Hi, the dealers who fit out forest-fire trucks keep asking us for a roof water monitor that the crew can aim from the cab, so that nobody stands up there in the smoke. Please design one: electric, with a nozzle that goes from straight jet to wide fog within 5 seconds, and a work lamp that follows the aim. We need 1,900 L/min at 7 bar at the nozzle, a 40 m throw, and it must bear 16 bar. Trucks fill from ponds, so a 6.35 mm stone has to pass. Pan at least 270°, elevation from 40° below level to 80° above, both at 10°/s or better. If the power fails it must hold its aim, and the crew must be able to move everything by hand.

It bolts to the truck's DN65 PN16 flange (EN 1092, four 18 mm holes on 145 mm). The nozzle joint is G 2½, so brigades can fit their own. Lockers 400 mm high start 300 mm from the flange's centre, and the level nozzle has to pass over them. Above the lockers it may reach 400 mm out. With the nozzle level, nothing may stand higher than 750 mm, because of station doors. Keep it under 25 kg. The truck gives 24 V and a CAN joystick, and has its own valve; stay within 190 W running. IP65. Dealers repair these in the yard, so a motor must change with hand tools, and a worn water seal mustn't ruin the drive.

We'd sell about 300 a year, and I want to build it for under €3,500. We have lathes, mills, a saw, welding, a paint booth and a test pond. Foundries, moulders, gear cutters, platers, sheet-metal shops and board assemblers are all within reach.

---

**What the jet does to the mount**

At 7 bar the water leaves at about 37 m/s. 1,900 L/min is 31.7 kg/s, so the jet pushes back with 1.2 kN. The push rises with pressure: 1.2 × 16/7 = 2.74 kN at 16 bar. Pressure also drives each swivel apart. On a 65 mm seal, 16 bar gives 5.3 kN. These two loads size the structure.

The motors should never feel the jet, so its line has to cross both axes. An elbow straight on top of the pan swivel would leave the jet 86 mm to the side, the length of the elevation swivel. That is 2.74 × 86 = 236 Nm on the pan axis, several times what a small motor can hold.

**Over the lockers, under the door**

The water therefore goes up through the pan swivel, out to a riser 213 mm to the side, up, and back through the elevation swivel to the middle. A twin riser would balance the load, but needs a second elevation swivel, a split and a join. That costs castings and mass. The single riser pays with twist in its flanges.

The elevation axis stands 527 mm above the inlet. The 130 mm nozzle head then passes at 462 mm, 62 mm over the lockers. The axis lies directly over the pan axis, and the nozzle's front edge reaches 337 mm. Moving it only 70 mm ahead would break the 400 mm limit. With the nozzle level, everything below locker height stays within 264 mm. Over a locker the nozzle can dip only about 11° before its head touches, so the control software, which isn't in the model yet, must stop it at 10° there, and stop the pan before a lower nozzle swings over one. The dealer enters the lockers' bearings when fitting the monitor. Moved by hand, the nozzle has no such stop and can strike a locker; it still needs a mechanical one, or a warning at the cranks.

The elevation motor hangs beneath its axis. Standing upward, its capped can would end at 527 + 237 = 764 mm, over the door limit.

**Swivels that show a leak**

Each swivel has two deep-groove bearings with the worm wheel between them. On the pan axis they are 80 × 110 × 16 mm and 80 mm apart. The jet acts 372 mm above the upper one, so the lower carries 2.74 × 372/80 = 12.7 kN and the upper 15.5 kN, against a static rating of 24 kN. The elevation pair carries 8.8 of 21 kN and 6.1 of 12 kN.

The inlet base's neck is 80 mm outside and 64 mm inside at the lower bearing. There 1,260 Nm gives about 42 MPa, a quarter of the 165 MPa or so at which aged, sand-cast A356 yields. But the bearing's shoulder is drawn with a sharp corner: it needs a radius, and a fatigue sum with that notch.

The pressure seal is an O-ring running in a pressed 316 liner. Behind it come an open 4 mm weep hole and a guard O-ring, so a leak drips outside before it can reach bearings or gears. The lands beside the seals have 0.5 mm of diametral play, because the bearings give slightly under the jet.

A bayonet ring closes the elevation swivel and holds the 5.3 kN. Its three lugs are about 45 mm long, less a 4 mm lock slot in one, and overlap by 0.95 mm: 5,300/(131 × 0.95) = 43 MPa. It is quick to fit, but that overlap has to be held in machining.

**One drive, made twice**

With the jet balanced, elevation lifts only the nozzle, lamp and water: an estimated 7.4 kg at up to 0.2 m, or 15 Nm. Both axes also have bearing and seal drag, to be tested. Spur gears would need a brake to hold the aim. A single-start worm, module 1.5 on 24 mm, has a lead angle of 3.6° and locks by itself.

Both axes use the same 24 V, 50 W gearmotor, giving 2.2 Nm at 160 rpm:

- Pan, 80 teeth: 2.2 × 80 × 0.95 × 0.4 = 67 Nm, at 12°/s.
- Elevation, 64 teeth: 2.2 × 64 × 0.4 = 56 Nm, at 15°/s.

The worms are hardened 420 stainless and the wheels phosphor bronze. The cost aim decides that mitre box, coupling, motor adapter, can and position sensor are the same on both axes.

On pan, the mitre gears let the motor stand upright on a column. In line with the worm, behind the same box, the can would reach some 280 mm out, close to the lockers, and cover the end that takes the hand crank. On elevation, the mitre pair brings out a stub with 17 mm flats. Potentiometers geared to the worms limit travel, with M12 stop screws behind them.

**Jet, fog and stones**

A baffle on a central stem faces a 45° seat across a 6.9 mm ring gap, about 50 mm in mean diameter. A gap of 6.6 mm would pass the stones too, but its area would be only about 1,040 mm². At 37 m/s and a discharge coefficient of 0.8, that gives roughly 1,850 L/min, some 50 too few. The 6.9 mm gap gives 1,080 mm² × 37 m/s × 0.8 = 32 L/s, or 1,920 L/min. The 0.8 is assumed and outweighs those 20 L/min to spare, so the flow must be measured at the test pond before the gap is fixed. A narrower gap on a larger ring would give the same flow but catch the stones.

The water leaves as a cone. A sleeve slid forward turns it into a straight jet; 25 mm back, its acetal teeth stand in the cone and break it into fog. The sleeve rides on two PTFE bands, so grit does not grind metal on metal. Turning vanes in the bends calm the flow for the sake of throw.

**Pushing the sleeve**

A 20 W motor drives a two-start worm, a 31-tooth wheel and an M10 × 1.5 screw. That gives 4,500 × 2/31 × 1.5 = 435 mm/min, or 7.2 mm/s. The force is 0.04 Nm × 15.5 × 0.78 × 0.3 × 2π/1.5 mm = 608 N. The screw holds the sleeve. The worm is steep enough, at 14.5°, for a 6 mm socket on the screw's tail to turn the motor back.

**Castings and bar at 300 a year**

Curved waterways need cores, and 300 sets do not repay die-casting tools. The base, pan housing, riser bend, elevation housing and outlet elbow are sand-cast in A356. The two housings and the riser bend have 6 mm pipe walls, flanges with 1.1° of draft, and 2 mm of stock on the flange faces. The small sensor housings are investment cast. Most round nozzle and drive pieces are turned from 6061, with a hard coat where they slide. The lamp's clamp and arm are 304 sheet. A 150 N push on the middle of the lamp puts 125 MPa in the 6 × 25 mm arm at the band.

At the lower riser flange the jet's twist is 2.74 × 284 = 778 Nm. Four M8 screws at 15 kN, less 7.4 kN of water pressure, clamp with 52.6 kN; with friction of 0.15 at 48 mm radius they hold 380 Nm. Two 6 mm dowels, 96 mm apart, share the rest at 4.2 kN each, before the jet's direct push. They have 0.1 mm of play in the bend, so the joint can slip before they bear: it needs a closer fit, and their shear and seating pressure worked out.

**Wires across moving joints**

Pan travel is limited, so the main cable lies in two loose turns round the neck. A slip ring for power and CAN would cost more and need sealing. Coiled leads cross the elevation axis. The control box sits beside the elevation drive, with current-limited bridges for all three motors.

**Building and mending it**

The weather seal and the pan cover go over the inlet base first, then bearings, wheel and the other seals. The housing is lowered over them and the cover is screwed up to it. The riser and the pan drive follow. The elevation head and nozzle are built aside. To change the pan motor, cut a cable tie, part an in-line plug and undo four M5 screws beside the can. Motor, adapter and can lift off together, and the keyed shaft slides out of its coupling. The elevation motor comes off the same way, but has only about 5 mm of room beneath it, so its head must first be unbolted from the riser. The nozzle's motor comes out once its own can is unscrewed.

**Check against the brief**

- Flow, 40 m throw and fog: to be tested. By calculation the flow is only about 20 L/min over.
- 16 bar: bearings hold by calculation, the neck so far only against plain bending; the circlips that hold the swivels together, the flange joints, which rely partly on screw friction, and the bayonet are to be proved under pressure.
- Stones: met on nominal sizes, with a 6.9 mm gap. The 0.55 mm to spare has to cover the hard coat and the lengths of barrel, seat ring, stem and baffle, so each nozzle needs gauging. There is no flush setting, so a larger stone means taking the nozzle apart.
- Jet to fog: met, 25/7.2 = 3.5 s of the 5 s allowed; sleeve drag at pressure to be tested.
- Pan: met, 320° at 12°/s against 270° at 10°/s. Elevation: met clear of the lockers, −45° to +90° at 15°/s; missed over them (only to 10° below level, not 40°): at 40° the jet itself would strike the locker, so the buyer must be asked to accept this limit.
- Work lamp: met, its clamp sits on the outlet elbow and turns with the jet.
- 24 V and CAN: wired through the supply socket; the joystick's messages are to be agreed.
- Holding aim: worms and screw lock; creep under vibration to be tested.
- Hand operation: provided on all three axes. The crank must also turn the gearmotor, so effort is to be tested.
- Inlet flange and G 2½: met, four 18 mm holes on 145 mm and a 75.18 mm thread of 2.309 mm pitch.
- Size: met, about 640 mm high with the nozzle level (limit 750), 337 mm reach (400), 264 mm below locker height (300).
- Mass: estimated at 19 to 21 kg, to be weighed.
- Power: not shown; the rated currents leave nothing to spare of the 190 W, so to be measured: motors and lamp take 7.8 A or 187 W running, the electronics up to 2.4 W. With all three motors at their current limits and the lamp on, it would draw about 228 W briefly, so the control must cap the motors' joint current.
- IP65: to be tested.
- Motor change: met with hand tools, though the elevation motor needs its head off the riser and a water joint opened. Seal leak: led outside; seal life to be tested.
- €3,500: not costed; castings, bought parts and hours have to be priced before release. The shared drive parts, sand castings and wrapped cable serve it.

design.py (build123d, millimetres) builds the pieces and their assembly, and ends with product, the parts list, where each made piece names the folder of its shop programs. Its other words: bodies: what moves as one, the first standing still; joins: how the copies of a body hold; joints: a tree, each at 0 in the pose drawn; flexible: thin and springy; stops: copies that meet at the end of a range; couples: gears, screws, belts and cables; cables: drawn only; order: each copy with the way it comes from, and how far; show: about six seconds of the product at work; stands: false if it is held, hung or bolted down; mounted: what a wall, door or bench holds; in_place: wound, tied or threaded where it sits; yearly: how many are made in a year; spec: the ratings, loads, sizes and flows of such a product; drives: what moves each axis; tools: tool points with their payload. Part 1 of 4:

FILE: design.py
"""Remote-controlled fire water monitor, DN65: pan, elevation and a motorised fog nozzle, with a work lamp."""

from functools import cache
from math import acos, asin, atan, atan2, cos, degrees, pi, radians, sin, tan
from typing import NamedTuple

from build123d import *


X, Y, Z = Vector(1, 0, 0), Vector(0, 1, 0), Vector(0, 0, 1)
CUT = Mode.SUBTRACT

# Waterway
PIPE, BORE, THROAT, NOSE_BORE = 78, 66, 64, 54
VANE = 4  # turning vane in each bend
WHEEL_HEIGHT = 135  # inlet face to the pan wheel; leaves room for the inlet's bolts
RUN_HEIGHT = 243  # inlet face to the level run
RISE = 284  # level run to the elevation axis
HEIGHT = RUN_HEIGHT + RISE
RISER_OFFSET = 213  # jet to riser
RISER_BEND, PAN_BEND, OUTLET_BEND = 55, 46, 47
ELEVATION = 23
STOCK = 2  # on cast faces that are machined
DRAFT = tan(radians(1.1))
EDGE_BREAK, GROOVE_BREAK = 0.5, 0.2  # on cut rims, and on the mouths of turned grooves

# Inlet flange EN 1092 DN65 PN16
INLET_D, INLET_THICK, INLET_CIRCLE, INLET_HOLE = 185, 18, 145, 18

# Flanges of the riser bend
SQUARE, SQUARE_CORNER, SQUARE_PITCH = 94, 10, 74
SQUARE_DROP, SQUARE_THICK = 154, 24  # joint face under the elevation axis; tapped half
ROUND_D, ROUND_FACE, ROUND_THICK, ROUND_HUB = 112, 61, 15, 92
ROUND_CIRCLE = 96
BEND_FLANGE, HUB_D = 10, 82
PILOT_D, PILOT_LENGTH = 80, 3
FACE_GROOVE = (70, 76.6, 2)  # inside, outside, depth
DOWEL_D, DOWEL_SUNK, DOWEL_PROUD = 6, 10, 6  # two in each flange carry the jet's twist

# Swivels: two ball bearings with the worm wheel between them, sized for 16 bar, which gives 2.74 kN of jet reaction and 5.3 kN of thrust.
# Static load against rating: pan 15.5 and 12.7 of 24 kN, elevation 8.8 of 21 and 6.1 of 12 kN; the thrust is within a quarter of the rating
WEATHER_BORE, LAND_LENGTH, WEATHER_AT = 86.2, 10, 5.5  # lengths from the root bearing's face
SEAL_PLAY = 0.5  # the lands beside each seal stay clear of their bore when the bearings give under the jet
# Past the circlip come a guard seal, a room with an open weep hole, and the pressure seal in its stainless liner; lengths from the crown bearing's face
CLIP_GROOVE, CLIP_ROOM, GUARD_AT, SEAT_END, WEEP_AT, WEEP_D = 2.65, 5.5, 9, 12.5, 13.5, 4
LINER_AT, LINER_LENGTH, LINER_D, LINER_BORE, PRESSURE_AT, NOSE_END = 16, 10, 70, 65, 21, 25
LAND, NOSE, LINER_END = WEATHER_BORE - SEAL_PLAY, LINER_BORE - SEAL_PLAY, LINER_AT + LINER_LENGTH
KEY, KEY_LENGTH, KEY_DEPTH = 5, 16, 3
COLLAR_D, COLLAR_OFFSET, COLLAR_FRONT = 110, 86, -32
BAYONET_D, BAYONET_AT, BAYONET_WIDTH, BAYONET_ANGLE, BAYONET_CUTTER = 103.4, -28.5, 2.5, 56, 10  # three lugs hold the front ring against the thrust
BAYONET_BORE, RING_LEAD_IN, RING_SEAL_FLOOR, RING_SEAL_WIDTH = 101, 0.4, 97.6, 2  # the ring's O-ring passes the bayonet untouched, and seals behind it in the bearing's bore
DRAIN_D, DRAIN_AT, DRAIN_FACE, DRAIN_HEAD = 19, 27, 54, 9  # lets condensate out of the collar; the waterway empties through the inlet
COVER_FACE, COVER_D, COVER_THICK, COVER_CIRCLE, COVER_CUP, CHAMBER_D, CHAMBER_TOP = -32, 156, 8, 141, 118, 126, 10
STOP_D, STOP_RADIUS, STOP_AT, STOP_ANGLES = 12, 52, -13, (178.5, 316.5)  # the last: where the screw meets the elevation wheel's solid rim
PAN_STOP_FACE, TILT_STOP_FACE = 79, 62  # seats of the stop screws, which bear the stalled drives

# Worm drives
MODULE, WORM_D, WORM_LENGTH, WHEEL_WIDTH = 1.5, 24, 34, 12
BACKLASH, HOB_D = 0.25, 25
CASE_D, PLATE, PLATE_CORNER, PLATE_PITCH, CASE_FLANGE = 44, 58, 5, 48, 16
WORM_CHAMBER, FOOT_SEAT, FOOT_DEPTH, HEAD_SEAT, HEAD_DEPTH = 29, 32, 12, 26, 12.2
SHAFT = 10


class Race(NamedTuple):
    """A ball bearing's sizes."""

    bore: float
    outside: float
    width: float


class Wall(NamedTuple):
    """The low step that facing leaves on a worm's case: it stands at x, and is so wide."""

    x: float
    width: float

    @property
    def height(self):
        return STOCK + (PLATE / 2 - self.x) * DRAFT


class Drive(NamedTuple):
    teeth: int
    hub: float  # half the length of the wheel's hub
    foot: float  # wheel's middle to the face that takes the mitre box
    head: float  # wheel's middle to the face that takes the sensor
    side: int
    reach: float  # how far the worm's case runs in toward the collar
    faced: float  # and how far its flange is faced
    root: Race  # the bearing at the spigot's root, which takes the water's thrust
    crown: Race  # the bearing next to the circlip
    spacer: float  # between the root bearing and the wheel
    clip: tuple  # circlip DIN 471: groove, height of the lugs, width of the back
    relief: float  # the room round the circlip

    @property
    def centres(self):
        return (MODULE * self.teeth + WORM_D) / 2

    @property
    def seat(self):
        return self.root.bore

    @property
    def guard_bore(self):
        return self.seat + 0.2

    @property
    def low(self):
        return -self.hub - self.spacer - self.root.width

    @property
    def top(self):
        return self.hub + self.crown.width

    @property
    def worm(self):
        return frame((self.side * self.centres, 0, 0), -Y, self.side * X)

    @property
    def foot_face(self):
        """The place of the mitre box's face, and the wall that ends it, if one does."""
        return self.worm * Pos(0, 0, -self.foot) * Rot(180, 0, 0), Wall(-self.faced, PLATE + 3) if self.faced < self.reach else None

    @property
    def head_face(self):
        """The same for the sensor's face."""
        return self.worm * Pos(0, 0, self.head), Wall(-SENSOR_FOOT / 2 - 0.5, CASE_D + 2)


PAN = Drive(teeth=80, hub=12, foot=79, head=56, side=-1, reach=37, faced=40, root=Race(80, 110, 16), crown=Race(80, 110, 16), spacer=40, clip=(76.5, 8.6, 7.4), relief=102)
TILT = Drive(teeth=64, hub=9, foot=51, head=36, side=1, reach=55, faced=32, root=Race(70, 100, 16), crown=Race(70, 90, 10), spacer=0, clip=(67, 8.1, 6.6), relief=86)

# Mitre box and what is screwed to it
BOX_LENGTH, BOX_TOP, BOX_BOTTOM, BOX_WAIST, BOX_FLAT = 49, 9, 16, 46, 36
BOX_BORE, APEX, PORT, PORT_PITCH, PORT_DEPTH = 27, 21, 30, 1.5, 9
MITRE_TEETH, MITRE_BACK, MITRE_PIN, MITRE_HUB = 16, 23, 18.5, 17
PORT_FACE = PLATE / 2
CAP_END, STUB_D, STUB_END, STUB_FLATS, STUB_FLAT_LENGTH = 51, 19, 106, 17, 11
BUSH_D, BUSH_LENGTH, LIP_D, LIP_WIDTH = 14, 20, 19, 7
COLUMN, COLUMN_PLATE = 154, 12  # pan worm to the motor adapter
END_COVER, CRANK_LENGTH, CRANK_FLATS = 10, 16, 8
SLEEVE_D, SLEEVE_LENGTH, SLEEVE_PIN, SLEEVE_SHAFT = 16, 24, 5, 10

# Motor adapter, gearmotor and can
ADAPTER_D, ADAPTER_LENGTH, ADAPTER_SEAM, LOBE_D = 57, 27, 5, 10
MOTOR_FACE, MOTOR_D, MOTOR_LENGTH, MOTOR_CIRCLE, MOTOR_PILOT = 17, 42, 100, 35, 25
SLEEVE_END = 12  # coupling's end inside the adapter
CAN_D, CAN_LENGTH, CAN_CAP = 56, 105, 5
CAN_THREAD = 50  # M50 x 1
CAN_BORE = CAN_THREAD - 1
CAP_SEAL, CAP_LOCK, CAP_NOSE, CAP_BORE = 2.5, 7, 10.5, 42.4  # the cap is pushed in, and locked at any bearing by two set screws
OUTLET_AT, OUTLET_LEG, PAN_OUTLET, TILT_OUTLET = 16, 33.5, -20, -16  # the last two: bearings of the cable outlets

# Position sensor
SENSOR_MODULE, SENSOR_WORM_D, SENSOR_TEETH = 0.5, 7, 30
SENSOR_OFFSET = (SENSOR_MODULE * SENSOR_TEETH + SENSOR_WORM_D) / 2
SENSOR_HEIGHT, SENSOR_FOOT, SENSOR_FLANGE, SENSOR_NECK = 32, 40, 4, 17
STEADY_SUNK, STEADY_FLOAT = 4, 0.5  # the worm's steady bearing floats under the sensor's pilot, so the thrust bearing takes the thrust both ways
SENSOR_PILOT = STEADY_SUNK - STEADY_FLOAT
SENSOR_SMALL, SENSOR_LARGE, SENSOR_BACK, SENSOR_STEP, SENSOR_FRONT, LID_FACE = 27, 38, -15, 11, 31, 33
SENSOR_LEAD, SENSOR_BOSS, SENSOR_BOSS_END = 22, 13, 6
POT_D, POT_PILOT, POT_FACE, POT_LENGTH, POT_LUGS, POT_LUG_TOP = 22.2, 19, 7, 19, (18, 20.5, 23), 15
POT_LOCK, POT_ROOM_AT, LID_THREAD = 13.5, 16, 33

# Outlet and nozzle, measured along the jet from the elevation axis
OUTLET_FACE, OUTLET_THREAD, OUTLET_PITCH, OUTLET_FLANKS, OUTLET_SHOULDER = 120, 75.18, 2.309, 55, 93  # G 2 1/2, ISO 228
ELBOW_RING, ELBOW_FLARE = 91, 87
GAUGE_D, GAUGE_TOP, GAUGE_AT = 42, 49, (-2, 39)
NUT_D, NUT_BACK, NUT_LIP, NUT_FRONT, LUG_TOP, LUG_WIDTH, LUG_ROLL = 83, 94, 127, 131, 49, 10, 40
WEB_BACK, WEB_FRONT, WEB_THREAD, WEB_BORE, WEB_ARM, WEB_HUB = 123, 155, 68, 56, 5, 18
BARREL_D, BARREL_FRONT, BARREL_SEAL, SEAT_THREAD, SEAT_FRONT = 93, 272, 250, 82, 283
BAFFLE_BACK, BAFFLE_SEAT, BAFFLE_FRONT, BAFFLE_D, STEM_END = 270, 284, 294, 58, 298
ORIFICE, ORIFICE_AT, ORIFICE_LENGTH, ORIFICE_ROUND = 51, 277.5, 6.5, 7  # rounded both ways, so that the water follows the seat into the gap
RING_GAP = 6.9  # it passes 1,900 L/min at 7 bar, and a 6.35 mm stone
GUIDE_BANDS, GUIDE_WIDTH, GUIDE_THICK, SLEEVE_PLAY = (220, 278), 6, 1.5, 0.6  # the sleeve rides on two PTFE bands and touches no metal
GUIDE_PLAY = 0.15  # over the bands, before the hard coat takes its share
SLEEVE_BACK, NECK_D, HEAD_D, HEAD_JOINT, SLEEVE_FRONT, TIP = 216, 108, 130, 287, 309, 331
HEAD_THREAD, TOOTH_COUNT, TOOTH_BASE, TOOTH_LENGTH, TOOTH_GAP = 116, 24, 4, 18, 6
TOOTH_MOUTH = 98  # between the teeth's tips; with the sleeve right back they stand in the cone of water and break it into fog
LOCK_AT, LOCK_ROLL = 305, 117
STROKE = 25

# Pattern actuator, measured from the middle of its wheel
ACTUATOR_RADIUS, ACTUATOR_ROLL, ACTUATOR_AT, MOTOR_ROLL, POST_AT = 80, 30, 152, -5, 271
GEARCASE_D, GEARCASE_BACK, GEARCASE_FRONT, BOSS_D, BOSS_END = 48, -11, 31, 21, -18
BELL_D, BELL_FACE, BELL_END, SMALL_CAN_D, SMALL_CAN_END = 48, 14, 46, 52, 84
GEARCASE_BORE, GEARCASE_FLOOR, SMALL_THREAD, DISC_FACE, DISC_THICK = 34, -6, 36, 25, 8
SMALL_WORM_D, SMALL_TEETH, SMALL_WIDTH, SMALL_HUB, SMALL_PIN = 8, 31, 8, 14, 9
SMALL_STARTS = 2  # a lead angle of 14.5 degrees lets a hand key on the screw turn the motor back; the screw itself holds the sleeve
SMALL_MODULE = 1 / cos(asin(SMALL_STARTS / SMALL_WORM_D))  # along the worm; it is 1 across the teeth
TIP_BEARING, WORM_BEARING, TIP_SEAT, TANG, TANG_LENGTH = Race(4, 13, 5), Race(10, 19, 5), -16, 2, 4  # one bearing takes the worm's thrust each way, none of it reaches the motor
SMALL_CENTRES = (SMALL_MODULE * SMALL_TEETH + SMALL_WORM_D) / 2
GUIDE_D, GUIDE_END, ROD_D, ROD_END = 29, 73, 18, 127
NUT_FLANGE, SCREW_LEAD, STOP_WASHER = 4, 1.5, 1.5
NUT_STOP = SMALL_HUB + 8 + STOP_WASHER
ROD_BACK = NUT_STOP + NUT_FLANGE + STROKE
DOME_D, DOME_BACK, GUARD_D, GUARD_END = 37, -24, 18, -39
LEG_WIDTH, LEG_BACK, EAR_FRONT, EAR_ANGLE, EAR_THICK, EAR_AT = 24, -19, -4, 22, 5, -12
FOOT_CIRCLE, TAIL_SEAL_D, TAIL_SEAL_WIDTH = 27, 14, 4
EAR_WASHER = 0.8

# Lamp and its clamp; band and arm bear a 150 N push on the lamp
CLAMP_AT, STRAP, BAND_THICK, EAR_ROLL, EAR_GAP, EAR_TOP, BOLT_RADIUS = 77.5, 25, 4, 58, 4, 63, 55
PEG_ROLL, ARM_ROLL, ARM_THICK, ARM_END, ARM_BOLT = 150, 192, 6, 178, 133
LAMP_D, LAMP_ALONG, LAMP_ASIDE, LAMP_FOOT, LAMP_FRONT, LAMP_RIM, LAMP_BACK = 102, 168, 57, 3, 44, 17, -23

# Control box
CONTROL_AT = (46, 147, HEIGHT - 51)
CONTROL_SIZE, CONTROL_WALL, CONTROL_FLOOR, CONTROL_CORNER = (48, 120, 26), 4, 5, 5
CONTROL_SCREWS = [(-8, 41), (10, 41)]
LID_SCREWS = [(x, y) for x in (-18.5, 18.5) for y in (-54.5, 54.5)]
RIM, REBATE, GASKET = 1, 2, 3  # the lid closes on the rim, and squeezes the foam gasket in the rebate by a third
LID_THICK, LEDGE, GLAND_LEVEL, GLAND_THREAD, MAIN_ENTRY = 4, 8, 16, 5, (-8, -4)
TOP_ENTRY, SIDE_ENTRIES, BOTTOM_ENTRIES = 6, (2, -17, -36), (-8.5, 8.5)
RATING_PLATE = (CONTROL_SIZE[0], 14, 1)
LEDGE_X, LEDGE_YS, BOSS_SEAL, HEAT_PAD, HEAT_PAD_AT = 11, (22.5, 31.5), (8.6, 1.2), (20, 22), (6, -11)
BOARD_SIZE, BOARD_THICK = (36, 100), 1.6
BOARD_SCREWS = [(x, y) for x in (-14.5, 14.5) for y in (-27, 27)]
# The board's sockets stand well back from the glands
SUPPLY_JACK, CAN_JACK, PATTERN_JACK, LAMP_JACK = (0, 26), (13.2, 17.5), (-14.2, 41), (-11.3, 2.4)
TILT_SENSOR_JACK, TILT_MOTOR_JACK, PAN_MOTOR_JACK, PAN_SENSOR_JACK = (-13.2, -7), (-9.6, -16.8), (-5.6, -30.2), (5, -37)

# Supply socket on the inlet flange; from it the main cable lies in two loose turns round the neck, up to a clip under the pan cover
BRACKET_THICK, BRACKET_SCREWS, SOCKET_AT, SOCKET_HOLE = 4, [(68, 0), (84, 0)], (108, 14, 42), 16.2
MAIN_D, WRAP_RADIUS, CLIP_THICK = 12, 87, 1.6

COARSE = {3: 0.5, 4: 0.7, 5: 0.8, 6: 1, 8: 1.25, 10: 1.5, 12: 1.75}


# Sketches and features that many pieces share


def frame(origin, z=Z, x=None):
    return Location(Plane(origin, x_dir=x, z_dir=z))


def polar(radius, angle, z=0):
    return Vector(radius * cos(radians(angle)), radius * sin(radians(angle)), z)


def around(count, first=0):
    return [first + 360 * k / count for k in range(count)]


def corners(pitch):
    return [(x * pitch / 2, y * pitch / 2) for x, y in ((1, 1), (-1, 1), (-1, -1), (1, -1))]


def outline(points, on=Plane.XY):
    """A closed sketch; a point's third number chamfers that corner, or rounds it if negative."""
    with BuildSketch(on) as sketch:
        Polygon(*[p[:2] for p in points], align=None)
        for u, v, size in (p for p in points if len(p) == 3):
            corner = sketch.vertices().sort_by_distance((u, v, 0))[0]
            chamfer(corner, size) if size > 0 else fillet(corner, -size)
    return sketch.sketch


def turn(points, at=Location(), mode=Mode.ADD):
    """Revolves a half section of (diameter, height) points about the z axis of at."""
    revolve(at * outline([(p[0] / 2, *p[1:]) for p in points], Plane.XZ), Axis.Z.located(at), mode=mode)


def groove(d, floor, middle, width, *edge):
    """Four points of a half section; a negative width gives them from the top down, and edge breaks the mouth."""
    return [(d, middle - width / 2, *edge), (floor, middle - width / 2), (floor, middle + width / 2), (d, middle + width / 2, *edge)]


def flat_face(part, place):
    """The largest face of a part that lies in the plane of place."""
    plane = Plane(place)
    return part.faces().filter_by(plane).filter_by(lambda f: abs(plane.to_local_coords(f.center()).Z) < 0.01).sort_by(SortBy.AREA)[-1]


def break_rim(part, place, wall=None):
    """Chamfers the outline of the face at place; where a wall ends the face, that wall's top and not its foot."""
    edges = flat_face(part, place).outer_wire().edges()
    chamfer(edges.filter_by(lambda e: not wall or Plane(place).to_local_coords(e @ 0.5).X > wall.x + 3), EDGE_BREAK)
    if wall:
        low, size = wall.height - 2 * EDGE_BREAK, 3 * EDGE_BREAK
        bevel = outline([(wall.x + EDGE_BREAK, low), (wall.x + EDGE_BREAK, low + size), (wall.x + EDGE_BREAK - size, low + size)], Plane.XZ)
        extrude(place * bevel, wall.width / 2, both=True, mode=CUT)


def disc(d, at=(0, 0, 0), normal=Z, x=None):
    with BuildSketch(Plane(at, x_dir=x, z_dir=normal)) as sketch:
        Circle(d / 2)
    return sketch.sketch


def pad(width, height, corner=0, at=(0, 0, 0), normal=Z, x=X):
    with BuildSketch(Plane(at, x_dir=x, z_dir=normal)) as sketch:
        RectangleRounded(width, height, corner) if corner else Rectangle(width, height)
    return sketch.sketch


def slot(length, width, at, normal, x):
    with BuildSketch(Plane(at, x_dir=x, z_dir=normal)) as sketch:
        SlotOverall(length, width)
    return sketch.sketch


def hexagon(flats, at=(0, 0, 0), normal=Z):
    with BuildSketch(Plane(at, z_dir=normal)) as sketch:
        RegularPolygon(flats / 2, 6, major_radius=False)
    return sketch.sketch


def belt(circles, more=0, on=Plane.XY):
    """The outline of a band drawn tight round (x, y, radius) circles, which stand counterclockwise."""
    with BuildSketch(on) as sketch:
        with BuildLine():
            rims = [(Vector(x, y), r + more) for x, y, r in circles]
            pairs = list(zip(rims, rims[1:] + rims[:1]))
            normals = [degrees(atan2((q - p).Y, (q - p).X) - acos((a - b) / (q - p).length)) for (p, a), (q, b) in pairs]
            for k, ((p, a), (q, b)) in enumerate(pairs):
                CenterArc(p, a, normals[k - 1], (normals[k] - normals[k - 1]) % 360)
                Line(p + polar(a, normals[k]), q + polar(b, normals[k]))
        make_face()
    return sketch.sketch


def block(xs, ys, zs, mode=Mode.ADD, at=Location()):
    extrude(at * pad(xs[1] - xs[0], ys[1] - ys[0], 0, (sum(xs) / 2, sum(ys) / 2, zs[0])), zs[1] - zs[0], mode=mode)


class Drilled(NamedTuple):
    at: Vector
    along: Vector
    d: float
    depth: float  # to the end of the full diameter
    thread: float = 0  # depth of the thread
    pitch: float = 0
    sunk: float = 0  # countersink's diameter
    reamed: bool = False
    flat: bool = False  # by a flat-bottom drill

    @property
    def core(self):
        return self.d - self.pitch

    def seen(self, place):
        return self._replace(at=(place * Pos(self.at)).position, along=(place * Pos(self.along)).position - place.position)


def drilled(at, along, d, depth, **more):
    return Drilled(Vector(at), Vector(along), d, depth, **more)


def tapped(at, along, d, thread, pitch=None):
    pitch = pitch or COARSE[d]
    return drilled(at, along, d, thread + 3 * pitch, thread=thread, pitch=pitch)


def through(at, along, d, thick, pitch=None):
    """A hole tapped right through."""
    pitch = pitch or COARSE[d]
    return tapped(at, along, d, thick + 2 * pitch, pitch)._replace(depth=thick + 3.5 * pitch)


def drill(holes):
    for hole in holes:
        mouth = [(hole.d, -hole.thread), (hole.core, -hole.thread)] if hole.thread else []
        top = [(hole.sunk, 0.5), (hole.sunk, 0), (hole.d, (hole.d - hole.sunk) / 2)] if hole.sunk else [(hole.d, 0.5)]
        point = [(hole.core, -hole.depth), (0, -hole.depth - (0 if hole.flat else 0.3 * hole.core))]
        turn([(0, 0.5), *top, *mouth, *point], frame(hole.at, -hole.along), CUT)


class Thread(NamedTuple):
    male: bool
    d: float
    pitch: float
    start: float
    end: float
    axis: Location = Location()
    flanks: int = 60


# Gears


def tooth(module, teeth, thinner):
    """Half angle, in degrees, of an involute tooth at its root, pitch circle and tip."""
    pitch = module * teeth / 2
    base = pitch * cos(radians(20))
    involute = lambda r: tan(a := acos(min(base / r, 1))) - a
    half = lambda r: degrees((pi * module / 2 - thinner) / (2 * pitch) + involute(pitch) - involute(r))
    return [(r, half(r)) for r in (pitch - 1.25 * module, pitch, pitch + module)]


def lead_angle(module, worm_d, starts=1):
    return degrees(atan(starts * module / worm_d))


def throat(z):
    """How much thicker a throated tooth is at a height than in its middle, so that its flanks wrap a hob a little larger than the worm."""
    return HOB_D * (1 - cos(asin(2 * z / HOB_D))) * tan(radians(20))


def wheel_teeth(module, teeth, width, worm_d, backlash, starts=1, throated=False):
    """A right-handed rim that suits a worm. Throated teeth, gashed across and then hobbed at the middle, wrap the worm and bear along a line."""
    sections = []
    for z in (-width / 2, 0, width / 2):
        flank = tooth(module, teeth, backlash - throat(z) if throated else backlash)
        with BuildSketch() as rim:
            with BuildLine():
                for middle in around(teeth):
                    ThreePointArc(*[polar(r, middle - a) for r, a in flank])
                    Line(polar(flank[2][0], middle - flank[2][1]), polar(flank[2][0], middle + flank[2][1]))
                    ThreePointArc(*[polar(r, middle + a) for r, a in flank[::-1]])
                    Line(polar(flank[0][0], middle + flank[0][1]), polar(flank[0][0], middle + 360 / teeth - flank[0][1]))
            make_face()
        sections.append(Pos(0, 0, z) * Rot(0, 0, degrees(starts * z / worm_d * 2 / teeth)) * rim.sketch)
    loft(sections)


def worm_thread(module, d, length, starts):
    """Cuts the right-handed grooves, a turn at a time."""
    pitch, lead, slope = pi * module, pi * module * starts, tan(radians(20))
    side = lambda height: (d / 2 + height, pitch / 4 + height * slope)
    (root, narrow), (top, wide) = side(-1.25 * module), side(1.2 * module)
    section = outline([(root, -narrow), (top, -wide), (top, wide), (root, narrow)], Plane.XZ).face()
    one = Solid.sweep(section, Wire([Edge.make_helix(lead, lead, d / 2)]), is_frenet=True)
    turns = int(length / 2 / lead + 0.5) + 1
    for k in range(-turns * starts, turns * starts):
        add(Pos(0, 0, k * pitch) * one, mode=CUT)


def meshed(worm, wheel, module, teeth, starts=1):
    """The worm's place, turned so that its groove takes the wheel's nearest tooth."""
    seen = (wheel.inverse() * worm).position
    angle = round(degrees(atan2(seen.Y, seen.X)) * teeth / 360) * 360 / teeth
    tip = (worm.inverse() * wheel * Pos(polar(module * teeth / 2, angle))).position
    return worm * Rot(0, 0, degrees(atan2(tip.Y, tip.X)) - 360 * tip.Z / (pi * module * starts))


def mated(mitre, other):
    """The mitre's place, turned so that its teeth lie in the gaps of the other's."""
    toward = lambda a, b: degrees(atan2((p := (a.inverse() * b * Pos(Z)).position).Y, p.X))
    return mitre * Rot(0, 0, toward(mitre, other) + toward(other, mitre) - 180 / MITRE_TEETH)


# Waterway


def spigot(drive):
    """The male half of a swivel: weather seal, bearing seats, circlip groove, guard seal and pressure seal."""
    low, top, seat, guard = drive.low, drive.top, drive.seat, drive.guard_bore - SEAL_PLAY
    return [*groove(LAND, 82, low - WEATHER_AT, 3.3), (LAND, low - 1), (seat + 5, low - 1), (seat + 5, low), (seat, low), *groove(seat, drive.clip[0], top + CLIP_GROOVE / 2, CLIP_GROOVE),
            (seat, top + CLIP_ROOM), (guard, top + CLIP_ROOM + 1), *groove(guard, seat - 3, top + GUARD_AT, 2.7), (guard, top + SEAT_END, 0.5), (NOSE, top + SEAT_END), *groove(NOSE, LINER_BORE - 4, top + PRESSURE_AT, 3.3), (NOSE, top + NOSE_END, 0.5)]


def socket(drive):
    """The female half: room for the circlip, the guard seal's bore, which runs on as the weep room, and the liner's seat."""
    top, bore = drive.top, drive.guard_bore
    return [(drive.crown.outside, top), (drive.relief, top), (drive.relief, top + CLIP_ROOM), (bore, top + CLIP_ROOM, 1), (bore, top + LINER_AT), (LINER_D, top + LINER_AT), (LINER_D, top + LINER_END), (0, top + LINER_END)]


def weep_hole(drive, d, bearing):
    """Open to the air, so that what passes the pressure seal shows, and never reaches the bearings."""
    return drilled(polar(d / 2, bearing, drive.top + WEEP_AT), polar(-1, bearing), WEEP_D, (d - drive.seat) / 2 + 1)


def make_seal_liner():
    with BuildPart() as part:
        turn([(LINER_BORE, 2), (LINER_BORE + 1.4, 0), (LINER_D + 0.08, 0), (LINER_D + 0.08, LINER_LENGTH, 0.5), (LINER_BORE, LINER_LENGTH)])
    return part.part


def keyway(drive, at):
    extrude(at * slot(KEY_LENGTH, KEY, (drive.seat / 2 - KEY_DEPTH, 0, 0), X, Z), 2 * KEY, mode=CUT)


def quarter(d, start, heading, toward, radius):
    """A quarter bend of pipe."""
    revolve(disc(d, start, heading, toward), Axis(Vector(start) + toward * radius, heading.cross(toward)), 90)


def vane(start, heading, toward, radius, bore=BORE):
    """Leaves a turning vane, rounded at its roots, along the middle of a bend's room."""
    axis, root = Axis(Vector(start) + toward * radius, heading.cross(toward)), bore / 2 - 0.6
    side = [(10, -root - 5), (10, -root), (VANE / 2, -root, -3), (VANE / 2, root, -3), (10, root), (10, root + 5)]
    section = outline(side + [(-u, -v, *edge) for u, v, *edge in side], Plane(start, x_dir=toward, z_dir=heading))
    revolve(section.rotate(axis, 10), axis, 70, mode=CUT)


def wedge(face, inner, ys, zs, corner=0):
    """A block that grows by the draft from x = face toward the parting at x = inner."""
    grow = abs(face - inner) * DRAFT
    with BuildPart() as part:
        loft([pad(ys[1] - ys[0] + 2 * more, zs[1] - zs[0] + 2 * more, 0, (x, sum(ys) / 2, sum(zs) / 2), X, Y) for x, more in ((face, 0), (inner, grow))], ruled=True)
        if corner:
            fillet(part.faces().sort_by_distance((2 * face - inner, sum(ys) / 2, sum(zs) / 2))[0].edges().filter_by(Axis.Z), corner)
    return part.part


def round_flange(d, zs, at):
    """A disc whose faces are drawn toward the parting at x = 0."""
    with BuildPart() as part:
        extrude(disc(d, (0, 0, zs[0] - 5)), zs[1] - zs[0] + 10)
        add(wedge(d / 2, 0, (-d, d), zs) + wedge(-d / 2, 0, (-d, d), zs), mode=Mode.INTERSECT)
    return at * part.part


def square_flange(size, zs, at):
    one, other = [wedge(side * size / 2, 0, (0.4 - size / 2, size / 2 - 0.4), zs, SQUARE_CORNER) for side in (1, -1)]
    add(at * (one + other))


def worm_tube(drive):
    """The worm's tube as cast, with the web that ties it to its swivel."""
    inner, half, foot = -drive.reach, CASE_D / 2, -drive.foot - STOCK
    with BuildPart() as part:
        extrude(disc(CASE_D, (0, 0, foot + 4)), drive.foot + drive.head + 10)
        extrude(outline([(0, half), (inner, half - inner * DRAFT), (inner, inner * DRAFT - half), (0, -half)], Plane.XY.offset(foot + 4)), drive.foot + drive.head + 10, dir=Z)
        add(wedge(PLATE / 2, inner, (-PLATE, PLATE), (foot, drive.head + STOCK)), mode=Mode.INTERSECT)
    return drive.worm * part.part


def worm_flange(drive):
    return drive.worm * wedge(PLATE / 2, -drive.reach, (0.3 - PLATE / 2, PLATE / 2 - 0.3), (-drive.foot - STOCK, CASE_FLANGE - drive.foot), PLATE_CORNER)


def machine_worm_case(part, drive):
    """Both faces, the two bearing seats and the worm's chamber."""
    foot, head = -drive.foot, drive.head
    block((-drive.faced, PLATE), (-32, 32), (foot - 8, foot), CUT, drive.worm)
    block((drive.head_face[1].x, PLATE), (-36, 36), (head, head + 8), CUT, drive.worm)
    turn([(0, foot), (FOOT_SEAT + 1, foot), (FOOT_SEAT, foot + 0.5), (FOOT_SEAT, foot + FOOT_DEPTH), (WORM_CHAMBER, foot + FOOT_DEPTH), (WORM_CHAMBER, head - HEAD_DEPTH - 3),
          (HEAD_SEAT - 4, head - HEAD_DEPTH - 3), (HEAD_SEAT - 4, head - HEAD_DEPTH), (HEAD_SEAT, head - HEAD_DEPTH), (HEAD_SEAT, head - 0.5), (HEAD_SEAT + 1, head), (0, head)], drive.worm, CUT)
    break_rim(part, *drive.foot_face)
    break_rim(part, *drive.head_face)


def stop_boss(hole):
    turn([(0, STOCK), (2 * hole.d, STOCK), (2 * hole.d + 1.5, -13), (0, -13)], frame(hole.at, -hole.along))


def spot_face(hole, d):
    extrude(disc(d, hole.at, -hole.along), 5, mode=CUT)


def stop_seat(hole):
    """Faces a stop screw's boss, and breaks its rim."""
    seat, out = 2 * (hole.d - EDGE_BREAK), 2 * hole.d + EDGE_BREAK
    turn([(0, 0), (seat, 0), (out, (seat - out) / 2), (out, 5), (0, 5)], frame(hole.at, -hole.along), CUT)


def machine_recess(part, face):
    """Faces a flange, and sinks the recess for the riser bend's pilot."""
    turn([(0, 8), (140, 8), (140, 0), (PILOT_D + 1, 0), (PILOT_D, -0.5), (PILOT_D, -PILOT_LENGTH), (0, -PILOT_LENGTH)], face, CUT)
    break_rim(part, face)


SENSOR_SCREWS = [polar(16.5, 45), polar(16.5, 135)]
ROUND_SCREWS = [polar(ROUND_CIRCLE / 2, a) for a in around(4, 45)]
ROUND_DOWELS, SQUARE_DOWELS = [polar(ROUND_CIRCLE / 2, a) for a in around(2)], [polar(46, a) for a in around(2, 62)]
COVER_SCREWS = [polar(COVER_CIRCLE / 2, a, COVER_FACE) for a in around(4, 45)]  # over the inlet's bolt holes, which pass the driver


def dowel_holes(face, places):
    """Where a housing takes the riser bend's dowels, tight."""
    return [drilled((p.X, -p.Y, 0), -Z, DOWEL_D - 0.03, DOWEL_SUNK + 0.5, reamed=True).seen(face) for p in places]


def worm_case_holes(drive):
    return [hole.seen(drive.worm) for hole in (*[tapped((x, y, -drive.foot), Z, 4, 9) for x, y in corners(PLATE_PITCH)], *[tapped(p + Z * drive.head, -Z, 3, 7) for p in SENSOR_SCREWS])]


BASE_HOLES = [*[drilled(polar(INLET_CIRCLE / 2, a, INLET_THICK), -Z, INLET_HOLE, INLET_THICK + 1) for a in around(4, 45)], *[tapped((x, y, INLET_THICK), -Z, 5, 10) for x, y in BRACKET_SCREWS]]
BASE_SPIGOT = Pos(0, 0, WHEEL_HEIGHT)
BASE_TOP, BASE_TAPER = WHEEL_HEIGHT + PAN.top + NOSE_END, (WHEEL_HEIGHT + PAN.hub, WHEEL_HEIGHT + PAN.top + GUARD_AT)


def make_inlet_base():
    with BuildPart() as part:
        turn([(THROAT, 0), (INLET_D, 0, 1), (INLET_D, INLET_THICK, 1), (LAND, INLET_THICK, -6), *[(p[0], p[1] + WHEEL_HEIGHT, *p[2:]) for p in spigot(PAN)], (NOSE_BORE, BASE_TOP), (NOSE_BORE, BASE_TAPER[1]), (THROAT, BASE_TAPER[0])])
        keyway(PAN, BASE_SPIGOT)
        drill(BASE_HOLES)
    return part.part


PAN_BEND_AT = (0, 0, RUN_HEIGHT - WHEEL_HEIGHT - PAN_BEND)
PAN_FLANGE = frame((0, ROUND_FACE, RUN_HEIGHT - WHEEL_HEIGHT), Y, X)
PAN_HOLES = [*worm_case_holes(PAN), *[tapped(p, Z, 8, 14) for p in COVER_SCREWS], *[drilled(p, -Z, 8, ROUND_THICK + 4.5, thread=ROUND_THICK + 2.5, pitch=1.25).seen(PAN_FLANGE) for p in ROUND_SCREWS]]
PAN_DOWELS = dowel_holes(PAN_FLANGE, ROUND_DOWELS)
PAN_STOP = through((PAN_STOP_FACE, 0, STOP_AT), -X, STOP_D, PAN_STOP_FACE - CHAMBER_D / 2)
PAN_GREASE = through((0, -CHAMBER_D / 2 - 6, 4), Y, 6, 6)
PAN_CROWN, PAN_NECK = PAN.crown.outside + 14, 112  # the neck keeps 7 mm of wall round the bearing, and at least 10 round the liner
PAN_WEEP = weep_hole(PAN, PAN_NECK, -90)


@cache
def pan_casting():
    foot = COVER_FACE - STOCK
    with BuildPart() as part:
        add(round_flange(COVER_D, (foot, foot + 5), Location()))
        turn([(0, foot + 2), (COVER_D, foot + 2), (COVER_D, -8, -2), (CHAMBER_D + 12, -4, -2), (CHAMBER_D + 12, CHAMBER_TOP + 4, -3), (PAN_CROWN, CHAMBER_TOP + 8, -3),
              (PAN_CROWN, PAN.top + 3, -4), (PAN_NECK, PAN.top + 9, -4), (PAN_NECK, PAN.top + 19, -4), (PIPE - 8, PAN_BEND_AT[2] + 7), (0, PAN_BEND_AT[2] + 7)])
        quarter(PIPE, PAN_BEND_AT, Z, Y, PAN_BEND)
        fillet(part.edges(Select.NEW), 5)
        add(round_flange(ROUND_D, (0.8 - ROUND_THICK, STOCK), PAN_FLANGE))
        add(round_flange(ROUND_HUB, (-ROUND_THICK - 1.5, 0), PAN_FLANGE))
        add(worm_tube(PAN))
        add(worm_flange(PAN))
        stop_boss(PAN_STOP)
    return part.part


def pan_room():
    with BuildPart() as room:
        quarter(BORE, PAN_BEND_AT, Z, Y, PAN_BEND)
        extrude(disc(BORE, PAN_BEND_AT), -20)
        extrude(disc(BORE, (0, PAN_BEND, RUN_HEIGHT - WHEEL_HEIGHT), Y, X), ROUND_FACE - PAN_BEND + 6)
        vane(PAN_BEND_AT, Z, Y, PAN_BEND)
    return room.part


def make_pan_housing():
    with BuildPart() as part:
        add(pan_casting())
        add(pan_room(), mode=CUT)
        turn([(0, COVER_FACE - 10), (COVER_D + 2, COVER_FACE - 10), (COVER_D + 2, COVER_FACE), (CHAMBER_D, COVER_FACE, 0.5), (CHAMBER_D, CHAMBER_TOP), (PAN.crown.outside, CHAMBER_TOP, 1), *socket(PAN)], mode=CUT)
        break_rim(part, Pos(0, 0, COVER_FACE))
        machine_worm_case(part, PAN)
        machine_recess(part, PAN_FLANGE)
        stop_seat(PAN_STOP)
        drill([*PAN_HOLES, *PAN_DOWELS, PAN_STOP, PAN_GREASE, PAN_WEEP])
    return part.part


COVER_HOLES = [drilled(p, -Z, 9, COVER_THICK + 1) for p in COVER_SCREWS]


def make_pan_cover():  # a cup that carries the lower bearing
    low, race, bore, under = PAN.low, PAN.root.outside, WEATHER_BORE, COVER_FACE - COVER_THICK
    with BuildPart() as part:
        turn([(bore, low - LAND_LENGTH, 1), (race - 12, low - LAND_LENGTH), (COVER_CUP, low - 3), (COVER_CUP, under, -2), (COVER_D, under, 1), (COVER_D, COVER_FACE, 0.5), (CHAMBER_D - 0.1, COVER_FACE),
              (CHAMBER_D - 0.1, COVER_FACE + 4, 0.5), (race, COVER_FACE + 4, 1), (race, low), (race - 7, low), (race - 7, low - 1), (bore, low - 1, 0.5)])
        drill(COVER_HOLES)
    return part.part


def make_bearing_spacer():
    with BuildPart() as part:
        turn([(PAN.seat + 0.2, 0, 0.5), (PAN.seat + 6, 0), (PAN.seat + 6, PAN.spacer), (PAN.seat + 0.2, PAN.spacer, 0.5)])
    return part.part


BEND_HEIGHT = RISE - SQUARE_DROP
BEND_START = (0, RISER_OFFSET - RISER_BEND, 0)
BEND_ENDS = [frame((0, ROUND_FACE, 0), -Y, X), frame((0, RISER_OFFSET, BEND_HEIGHT), Z, X)]
BEND_HOLES = [*[drilled(p, -Z, 9, BEND_FLANGE + 1).seen(BEND_ENDS[0]) for p in ROUND_SCREWS], *[drilled((x, y, 0), -Z, 9, BEND_FLANGE + 1).seen(BEND_ENDS[1]) for x, y in corners(SQUARE_PITCH)]]
BEND_DOWELS = [drilled(p, -Z, DOWEL_D + 0.1, DOWEL_PROUD + 0.7, reamed=True).seen(end) for end, places in zip(BEND_ENDS, (ROUND_DOWELS, SQUARE_DOWELS)) for p in places]


def bend_pipe(d, past=0):
    quarter(d, BEND_START, Y, Z, RISER_BEND)
    extrude(disc(d, BEND_START, -Y, X), BEND_START[1] - ROUND_FACE + past)
    extrude(disc(d, (0, RISER_OFFSET, RISER_BEND)), BEND_HEIGHT - RISER_BEND + past)


@cache
def bend_casting():
    back, front = -BEND_FLANGE - STOCK, PILOT_LENGTH + STOCK
    with BuildPart() as part:
        bend_pipe(PIPE)
        add(round_flange(ROUND_D, (back + 0.5, front), BEND_ENDS[0]))
        square_flange(SQUARE, (back + 0.5, front), BEND_ENDS[1])
        for end in BEND_ENDS:
            turn([(0, 0), (HUB_D, 0), (HUB_D, back - 2), (PIPE - 1, back - 7), (0, back - 7)], end)
            fillet(part.edges(Select.NEW), 2)
    return part.part


def bend_room():
    with BuildPart() as room:
        bend_pipe(BORE, 10)
        vane(BEND_START, Y, Z, RISER_BEND)
    return room.part


def make_riser_bend():
    inner, outer, deep = FACE_GROOVE
    top, back = PILOT_LENGTH - 0.05, -BEND_FLANGE
    with BuildPart() as part:
        add(bend_casting())
        add(bend_room(), mode=CUT)
        for end in BEND_ENDS:
            turn([(0, 12), (140, 12), (140, 0), (PILOT_D - 0.1, 0), (PILOT_D - 0.1, top, 0.5), (outer, top), (outer, top - deep), (inner, top - deep), (inner, top), (0, top)], end, CUT)
            turn([(HUB_D, back), (140, back), (140, back - 5), (HUB_D, back - 5)], end, CUT)
            break_rim(part, end)
            break_rim(part, end * Pos(0, 0, back))
        drill([*BEND_HOLES, *BEND_DOWELS])
    return part.part


RISER_AT = RISER_OFFSET - COLLAR_OFFSET
TILT_BEND = (0, 0, RISER_AT - RISER_BEND)
SQUARE_FACE = frame((0, SQUARE_DROP, RISER_AT), Y, X)
BOSS_PLACES = [Vector(CONTROL_AT[0], HEIGHT - CONTROL_AT[2] - y, CONTROL_AT[1] + x - COLLAR_OFFSET) for x, y in CONTROL_SCREWS]
DRAIN_HOLE = tapped((0, DRAIN_FACE, DRAIN_AT), -Y, 10, 9.5, 1)._replace(depth=13.5)
TILT_HOLES = [*worm_case_holes(TILT), *[tapped((x, y, 0), -Z, 8, 16.5).seen(SQUARE_FACE) for x, y in corners(SQUARE_PITCH)], *[tapped(p, -X, 4, 8) for p in BOSS_PLACES], DRAIN_HOLE]
TILT_DOWELS = dowel_holes(SQUARE_FACE, SQUARE_DOWELS)
NOTCHES = around(3, 60)  # the lugs go in here, and stand midway between
LOCKED_LUG = (NOTCHES[0] + NOTCHES[1]) / 2
RING_LOCK = through(polar(COLLAR_D / 2, LOCKED_LUG, BAYONET_AT - 0.5), polar(-1, LOCKED_LUG), 3, (COLLAR_D - BAYONET_BORE) / 2)  # keeps the bayonet from turning
NOTCH = (BAYONET_D - BAYONET_CUTTER) / 2 - 0.05, BAYONET_ANGLE  # radius and angle of the cut
TILT_STOP = through((-TILT_STOP_FACE, 0, 0), X, STOP_D, TILT_STOP_FACE - TILT.root.outside / 2)
TILT_WEEP = weep_hole(TILT, COLLAR_D, 110)
TILT_GREASE = through(polar(COLLAR_D / 2, -105), polar(-1, -105), 6, 5)


@cache
def elevation_casting():
    front = COLLAR_FRONT - STOCK
    with BuildPart() as part:
        add(round_flange(COLLAR_D, (front, front + 5), Location()))
        turn([(0, front + 2), (COLLAR_D, front + 2), (COLLAR_D, 33, -2), (88, 37, -3), (88, 44, -6), (PIPE, 53, -6), (PIPE, TILT_BEND[2]), (0, TILT_BEND[2])])
        quarter(PIPE, TILT_BEND, Z, Y, RISER_BEND)
        extrude(disc(PIPE, (0, RISER_BEND, RISER_AT), Y, X), SQUARE_DROP - RISER_BEND)
        square_flange(SQUARE - 2, (-SQUARE_THICK, -5), SQUARE_FACE)
        fillet(part.edges(Select.NEW).filter_by_position(Axis.Y, 0, SQUARE_DROP - 10), 2)
        square_flange(SQUARE, (7 - SQUARE_THICK, STOCK), SQUARE_FACE)
        add(worm_tube(TILT))
        add(worm_flange(TILT))
        stop_boss(TILT_STOP)
        extrude(disc(DRAIN_D, DRAIN_HOLE.at + Y * STOCK, Y), -8)
        for place in BOSS_PLACES:  # carry the control box
            turn([(0, STOCK), (13, STOCK), (15, -20), (0, -20)], frame(place, X))
            fillet(part.edges(Select.NEW), 2)
    return part.part


def elevation_room():
    with BuildPart() as room:
        quarter(BORE, TILT_BEND, Z, Y, RISER_BEND)
        extrude(disc(BORE, TILT_BEND), -TILT_BEND[2])
        extrude(disc(BORE, (0, RISER_BEND, RISER_AT), Y, X), SQUARE_DROP - RISER_BEND + 5)
        vane(TILT_BEND, Z, Y, RISER_BEND)
    return room.part


def notches(radius, angle, zs):
    """Three arcs that an end mill leaves along a radius."""
    with BuildSketch(Plane.XY.offset(zs[0])) as arcs:
        for middle in NOTCHES:
            SlotArc(Edge.make_circle(radius, Plane.XY, middle - angle / 2, middle + angle / 2), BAYONET_CUTTER)
    extrude(arcs.sketch, zs[1] - zs[0], dir=Z, mode=CUT)


def make_elevation_housing():
    race, outer, inner = TILT.root.outside, BAYONET_AT - BAYONET_WIDTH / 2, BAYONET_AT + BAYONET_WIDTH / 2
    with BuildPart() as part:
        add(elevation_casting())
        add(elevation_room(), mode=CUT)
        turn([(0, COLLAR_FRONT - 8), (COLLAR_D + 10, COLLAR_FRONT - 8), (COLLAR_D + 10, COLLAR_FRONT), (BAYONET_BORE, COLLAR_FRONT, 0.5), (BAYONET_BORE, outer), (BAYONET_D, outer), (BAYONET_D, inner),
              (race, inner, RING_LEAD_IN), (race, TILT.hub), (TILT.crown.outside, TILT.hub, 0.5), *socket(TILT)], mode=CUT)
        notches(*NOTCH, (COLLAR_FRONT, BAYONET_AT))
        break_rim(part, Pos(0, 0, COLLAR_FRONT))
        machine_worm_case(part, TILT)
        machine_recess(part, SQUARE_FACE)
        for place in BOSS_PLACES:
            extrude(disc(16, place, X), 5, mode=CUT)
        spot_face(DRAIN_HOLE, DRAIN_D + 1)
        stop_seat(TILT_STOP)
        drill([*TILT_HOLES, *TILT_DOWELS, RING_LOCK, TILT_STOP, TILT_GREASE, TILT_WEEP])
    return part.part


RING_FACE, RING_D, LUG_THICK = TILT.low - LAND_LENGTH, BAYONET_BORE - 0.1, BAYONET_WIDTH - 0.4
LUG_GAP = (RING_D + BAYONET_CUTTER) / 2 - 0.05, 120 - BAYONET_ANGLE  # radius and angle of the cut between two lugs
RING_HOLES = [drilled(polar(48.5, a, RING_FACE), Z, 2.5, 2) for a in around(2, 100)]  # for a pin spanner
LOCK_SLOT, LOCK_SLOT_AT, LOCK_SLOT_END = 4, 51.5, BAYONET_AT - 2.5  # in a lug, above the seal's floor; open along the axis, so that the lugs take the thrust and the lock screw none


def make_front_ring():
    back, bore, race = TILT.low, WEATHER_BORE, TILT.root.outside
    lug, outer, inner, shoulder = BAYONET_D - 0.5, BAYONET_AT - LUG_THICK / 2, BAYONET_AT + LUG_THICK / 2, TILT.low - RING_SEAL_WIDTH
    with BuildPart() as part:
        turn([(bore, RING_FACE, 1), (race + 4, RING_FACE, 0.5), (race + 4, COLLAR_FRONT), (RING_D, COLLAR_FRONT), (RING_D, outer), (lug, outer), (lug, inner),
              (race - 0.1, inner), (race - 0.1, shoulder), (RING_SEAL_FLOOR, shoulder), (RING_SEAL_FLOOR, back, GROOVE_BREAK), (race - 7, back), (race - 7, back - 1), (bore, back - 1, 0.5)])
        notches(*LUG_GAP, (BAYONET_AT - BAYONET_WIDTH / 2, back))
        extrude(slot(3 * LOCK_SLOT, LOCK_SLOT, polar(LOCK_SLOT_AT + LOCK_SLOT, LOCKED_LUG, LOCK_SLOT_END), Z, polar(1, LOCKED_LUG)), back - LOCK_SLOT_END, mode=CUT)
        drill(RING_HOLES)
    return part.part


DRAIN_THREAD, DRAIN_FLATS = Thread(True, 10, 1, -1.5, -7.5), 17


def make_drain_plug():
    with BuildPart() as part:
        turn([(0, DRAIN_THREAD.end), (10, DRAIN_THREAD.end, 0.7), (10, DRAIN_THREAD.start), (8.6, DRAIN_THREAD.start), (8.6, 0), (DRAIN_D, 0), (DRAIN_D, DRAIN_HEAD, 0.5), (0, DRAIN_HEAD)])
        for side in (1, -1):
            block(sorted((side * DRAIN_FLATS / 2, side * DRAIN_D)), (-10, 10), (3, DRAIN_HEAD), CUT)
    return part.part


OUTLET_SPIGOT = frame((0, COLLAR_OFFSET, 0), Y, X)
OUTLET_RING = RING_FACE - 1
NIPPLE_THREAD = Thread(True, OUTLET_THREAD, OUTLET_PITCH, OUTLET_FACE, OUTLET_SHOULDER + 5, flanks=OUTLET_FLANKS)


def flare(narrow, wide):
    """The outlet's bend, which widens toward the swivel."""
    middle = lambda a: Vector(0, OUTLET_BEND * (1 - sin(a)), OUTLET_BEND * (1 - cos(a)))
    loft([disc(wide + (narrow - wide) * sin(a) ** 2, middle(a), (0, -cos(a), sin(a)), X) for a in [k * pi / 12 for k in range(7)]])


@cache
def outlet_casting():
    with BuildPart() as part:
        flare(PIPE, ELBOW_FLARE)
        turn([(0, OUTLET_BEND), (PIPE, OUTLET_BEND), (PIPE, OUTLET_SHOULDER), (0, OUTLET_SHOULDER)])
        turn([(0, OUTLET_RING - 4.5), (ELBOW_FLARE - 2, OUTLET_RING - 4.5), (ELBOW_RING, OUTLET_RING - 4, -1), (ELBOW_RING, OUTLET_RING), (0, OUTLET_RING)], OUTLET_SPIGOT)
        turn([(0, GAUGE_TOP), (GAUGE_D - 1, GAUGE_TOP, -1.5), (GAUGE_D + 2, 12), (0, 12)], frame((0, *GAUGE_AT), X))
        fillet(part.edges(Select.NEW), 3)
    return part.part


def outlet_room(bore=NOSE_BORE):
    with BuildPart() as room:
        flare(BORE, ELBOW_FLARE - 13)
        turn([(0, OUTLET_BEND), (BORE, OUTLET_BEND), (THROAT, OUTLET_BEND + 20), (THROAT, OUTLET_FACE), (0, OUTLET_FACE)])
        turn([(0, OUTLET_BEND - COLLAR_OFFSET), (ELBOW_FLARE - 13, OUTLET_BEND - COLLAR_OFFSET), (NOSE_BORE, TILT.low), (bore, TILT.low + 3), (bore, TILT.top + NOSE_END), (0, TILT.top + NOSE_END)], OUTLET_SPIGOT)
        vane((0, OUTLET_BEND, 0), -Y, Z, OUTLET_BEND, ELBOW_FLARE)
    return room.part


OUTLET_SWIVEL = [(NOSE_BORE, OUTLET_RING), (LAND, OUTLET_RING), *spigot(TILT), (NOSE_BORE, TILT.top + NOSE_END)]
OUTLET_NIPPLE = [(0, OUTLET_SHOULDER), (71, OUTLET_SHOULDER), (71, NIPPLE_THREAD.end), (OUTLET_THREAD, NIPPLE_THREAD.end), (OUTLET_THREAD, OUTLET_FACE, 1.5), (0, OUTLET_FACE)]


def make_outlet_elbow():
    with BuildPart() as part:
        add(outlet_casting())
        turn(OUTLET_SWIVEL, OUTLET_SPIGOT)
        turn(OUTLET_NIPPLE)
        add(outlet_room(), mode=CUT)
        keyway(TILT, OUTLET_SPIGOT)
    return part.part


# Pan and elevation drives

HUB_WALL, HUB_PLAY, HUB_KEYWAY = 4.5, 0.1, 2.3
WHEEL_STOP = drilled((-STOP_RADIUS, 0, -WHEEL_WIDTH / 2), Z, 8, WHEEL_WIDTH + 2, reamed=True)

def wheel_hub(drive):
    """Its chamfers leave faces that touch only the bearings' inner rings."""
    bore, outside = drive.seat + HUB_PLAY, drive.seat + 2 * HUB_WALL
    return [(bore, drive.hub, 0.5), (outside, drive.hub, 1.5), (outside, -drive.hub, 1.5), (bore, -drive.hub, 0.5)]


def wheel(drive):
    wheel_teeth(MODULE, drive.teeth, WHEEL_WIDTH, WORM_D, BACKLASH, throated=True)
    extrude(disc(drive.seat + HUB_WALL), drive.hub, both=True, mode=CUT)
    turn(wheel_hub(drive))
    block((0, drive.seat / 2 + HUB_KEYWAY), (-KEY / 2, KEY / 2), (-drive.hub, drive.hub), CUT)


def make_pan_wheel():
    with BuildPart() as part:
        wheel(PAN)
        drill([WHEEL_STOP])
    return part.part


def stop_gap():
    """What the stop screw sweeps in the elevation wheel: down to the hub, with ends that lie flat on the screw's side."""
    floor, (first, last) = TILT.seat / 2 + HUB_WALL + 0.5, STOP_ANGLES
    with BuildSketch() as sketch:
        Polygon(polar(STOP_D / 2, first - 90), *[polar(110, a) + polar(STOP_D / 2, a + side) for a, side in ((first, -90), ((first + last) / 2, 0), (last, 90))], polar(STOP_D / 2, last + 90), align=None)
        Circle(floor + 13, mode=Mode.INTERSECT)
        Circle(floor, mode=CUT)
        fillet(sketch.vertices(), 2.2)
    return sketch.sketch


def make_elevation_wheel():
    with BuildPart() as part:
        wheel(TILT)
        extrude(stop_gap(), TILT.hub, both=True, mode=CUT)
    return part.part


def cross_hole(z, d=SHAFT):
    """For a cross pin, which is tight in the shaft and snug in the hub."""
    return drilled((d / 2, 0, z), -X, 2.98 if d == SHAFT else 3, d + 2, reamed=True)


def worm_end(drive):
    return -drive.foot - BOX_LENGTH - (END_COVER + CRANK_LENGTH if drive is PAN else SLEEVE_END - SLEEVE_LENGTH + SLEEVE_SHAFT)


def worm_holes(drive):
    return [cross_hole(-drive.foot - APEX + MITRE_PIN), *([cross_hole(worm_end(drive) + SLEEVE_SHAFT - SLEEVE_PIN)] if drive is TILT else [])]


def tip_hole(drive):
    return drilled((0, 0, drive.head + 14), -Z, 3.98, 14.5, reamed=True)


def worm_blank(module, d, length):
    tip, root = d + 2 * module, d - 2.5 * module - 0.25
    return [(root, -length / 2), (tip, 1.3 * module - length / 2), (tip, length / 2 - 1.3 * module), (root, length / 2)]


def journals(drive):
    """Diameter, start and end of the seats for the thrust and the steady bearing; they are ground."""
    low, high = 2 - drive.foot, drive.head - STEADY_SUNK
    return (12.01, low + 0.2, low + 10), (SHAFT + 0.01, high - 8, high + 1)


def worm_section(drive, stock=0):
    shaft, ((thrust, a, b), (steady, c, d)) = SHAFT - 0.02, journals(drive)
    return [(0, worm_end(drive)), (shaft, worm_end(drive), 0.5), (shaft, a), (thrust + stock, a, 0.3), (thrust + stock, b), (16, b), (16, -WORM_LENGTH / 2), *worm_blank(MODULE, WORM_D, WORM_LENGTH),
            (14, WORM_LENGTH / 2), (14, c), (steady + stock, c), (steady + stock, d, 0.3), (8, d), (8, drive.head + 14, 0.3), (0, drive.head + 14)]


@cache
def worm(module, d, length, starts=1):
    with BuildPart() as part:
        turn([(0, -length / 2), *worm_blank(module, d, length), (0, length / 2)])
        worm_thread(module, d, length, starts)
    return part.part


def worm_shaft(drive):
    turn([p for p in worm_section(drive) if p not in worm_blank(MODULE, WORM_D, WORM_LENGTH)])
    add(worm(MODULE, WORM_D, WORM_LENGTH))
    drill([*worm_holes(drive), tip_hole(drive)])


def flats(across, zs):
    for side in (1, -1):
        block(sorted((side * across / 2, side * across)), (-across, across), zs, CUT)


def make_pan_worm():  # its end takes a hand crank
    with BuildPart() as part:
        worm_shaft(PAN)
        flats(CRANK_FLATS, (worm_end(PAN), worm_end(PAN) + STUB_FLAT_LENGTH))
    return part.part


def make_elevation_worm():
    with BuildPart() as part:
        worm_shaft(TILT)
    return part.part


COUPLING_HOLE = drilled((0, SLEEVE_D / 2, SLEEVE_LENGTH - SLEEVE_PIN), -Y, 3, SLEEVE_D + 2, reamed=True)
MOTOR_KEY, MOTOR_KEYWAY = 3, SHAFT / 2 + 1.4


def make_coupling():
    with BuildPart() as part:
        turn([(SHAFT, 0, 0.5), (SLEEVE_D, 0, 0.5), (SLEEVE_D, SLEEVE_LENGTH, 0.5), (SHAFT, SLEEVE_LENGTH, 0.5)])
        block((0, MOTOR_KEYWAY), (-MOTOR_KEY / 2, MOTOR_KEY / 2), (0, SLEEVE_LENGTH), CUT)
        drill([COUPLING_HOLE])
    return part.part


BOX_PORT = frame((0, 0, -APEX), X, Z)
WAIST = [(0, 0, BOX_WAIST / 2), (PORT_FACE - 1, 1 - BOX_FLAT / 2, 1), (PORT_FACE - 1, BOX_FLAT / 2 - 1, 1)]
# A 3 mm key reaches the M4 screws of the upper flange through the M5 threads of the lower
BOX_HOLES = [*[drilled((x, y, 0), -Z, 4.5, BOX_TOP + 1) for x, y in corners(PLATE_PITCH)], *[through((x, y, -BOX_LENGTH), Z, 5, BOX_BOTTOM) for x, y in corners(PLATE_PITCH)]]
PORT_THREAD = Thread(False, PORT, PORT_PITCH, PORT_FACE, PORT_FACE - PORT_DEPTH, BOX_PORT)


def make_mitre_box():
    with BuildPart() as part:
        extrude(pad(PLATE, PLATE, PLATE_CORNER), -BOX_TOP)
        extrude(belt(WAIST), -BOX_LENGTH)
        extrude(pad(PLATE, PLATE, PLATE_CORNER, (0, 0, -BOX_LENGTH)), BOX_BOTTOM)
        turn([(0, 0), (FOOT_SEAT - 0.06, 0), (FOOT_SEAT - 0.06, 2, 0.3), (0, 2)])  # pilot, which holds the worm's bearing
        turn([(0, 2), (BOX_BORE, 2), (BOX_BORE, 0.5 - BOX_LENGTH), (BOX_BORE + 1, -BOX_LENGTH), (0, -BOX_LENGTH)], mode=CUT)
        turn([(0, PORT_FACE), (PORT, PORT_FACE), (PORT, PORT_THREAD.end), (PORT - PORT_PITCH, PORT_THREAD.end), (PORT - PORT_PITCH, 7), (0, 7)], BOX_PORT, CUT)
        drill(BOX_HOLES)
    return part.part


PORT_NOSE = Thread(True, PORT, PORT_PITCH, MITRE_BACK - 2, PORT_FACE - 2.5)


def port_nose():
    """What screws into the mitre box's side, round the mitre's hub; measured from the worm's axis."""
    return [(BUSH_D, MITRE_BACK + 0.2, 0.3), (MITRE_HUB + 2, MITRE_BACK + 0.2), (MITRE_HUB + 2, PORT_NOSE.start), (PORT, PORT_NOSE.start, 1), (PORT, PORT_NOSE.end), (PORT - 2.3, PORT_NOSE.end), (PORT - 2.3, PORT_FACE)]


BUSH_AT = MITRE_BACK + 0.1
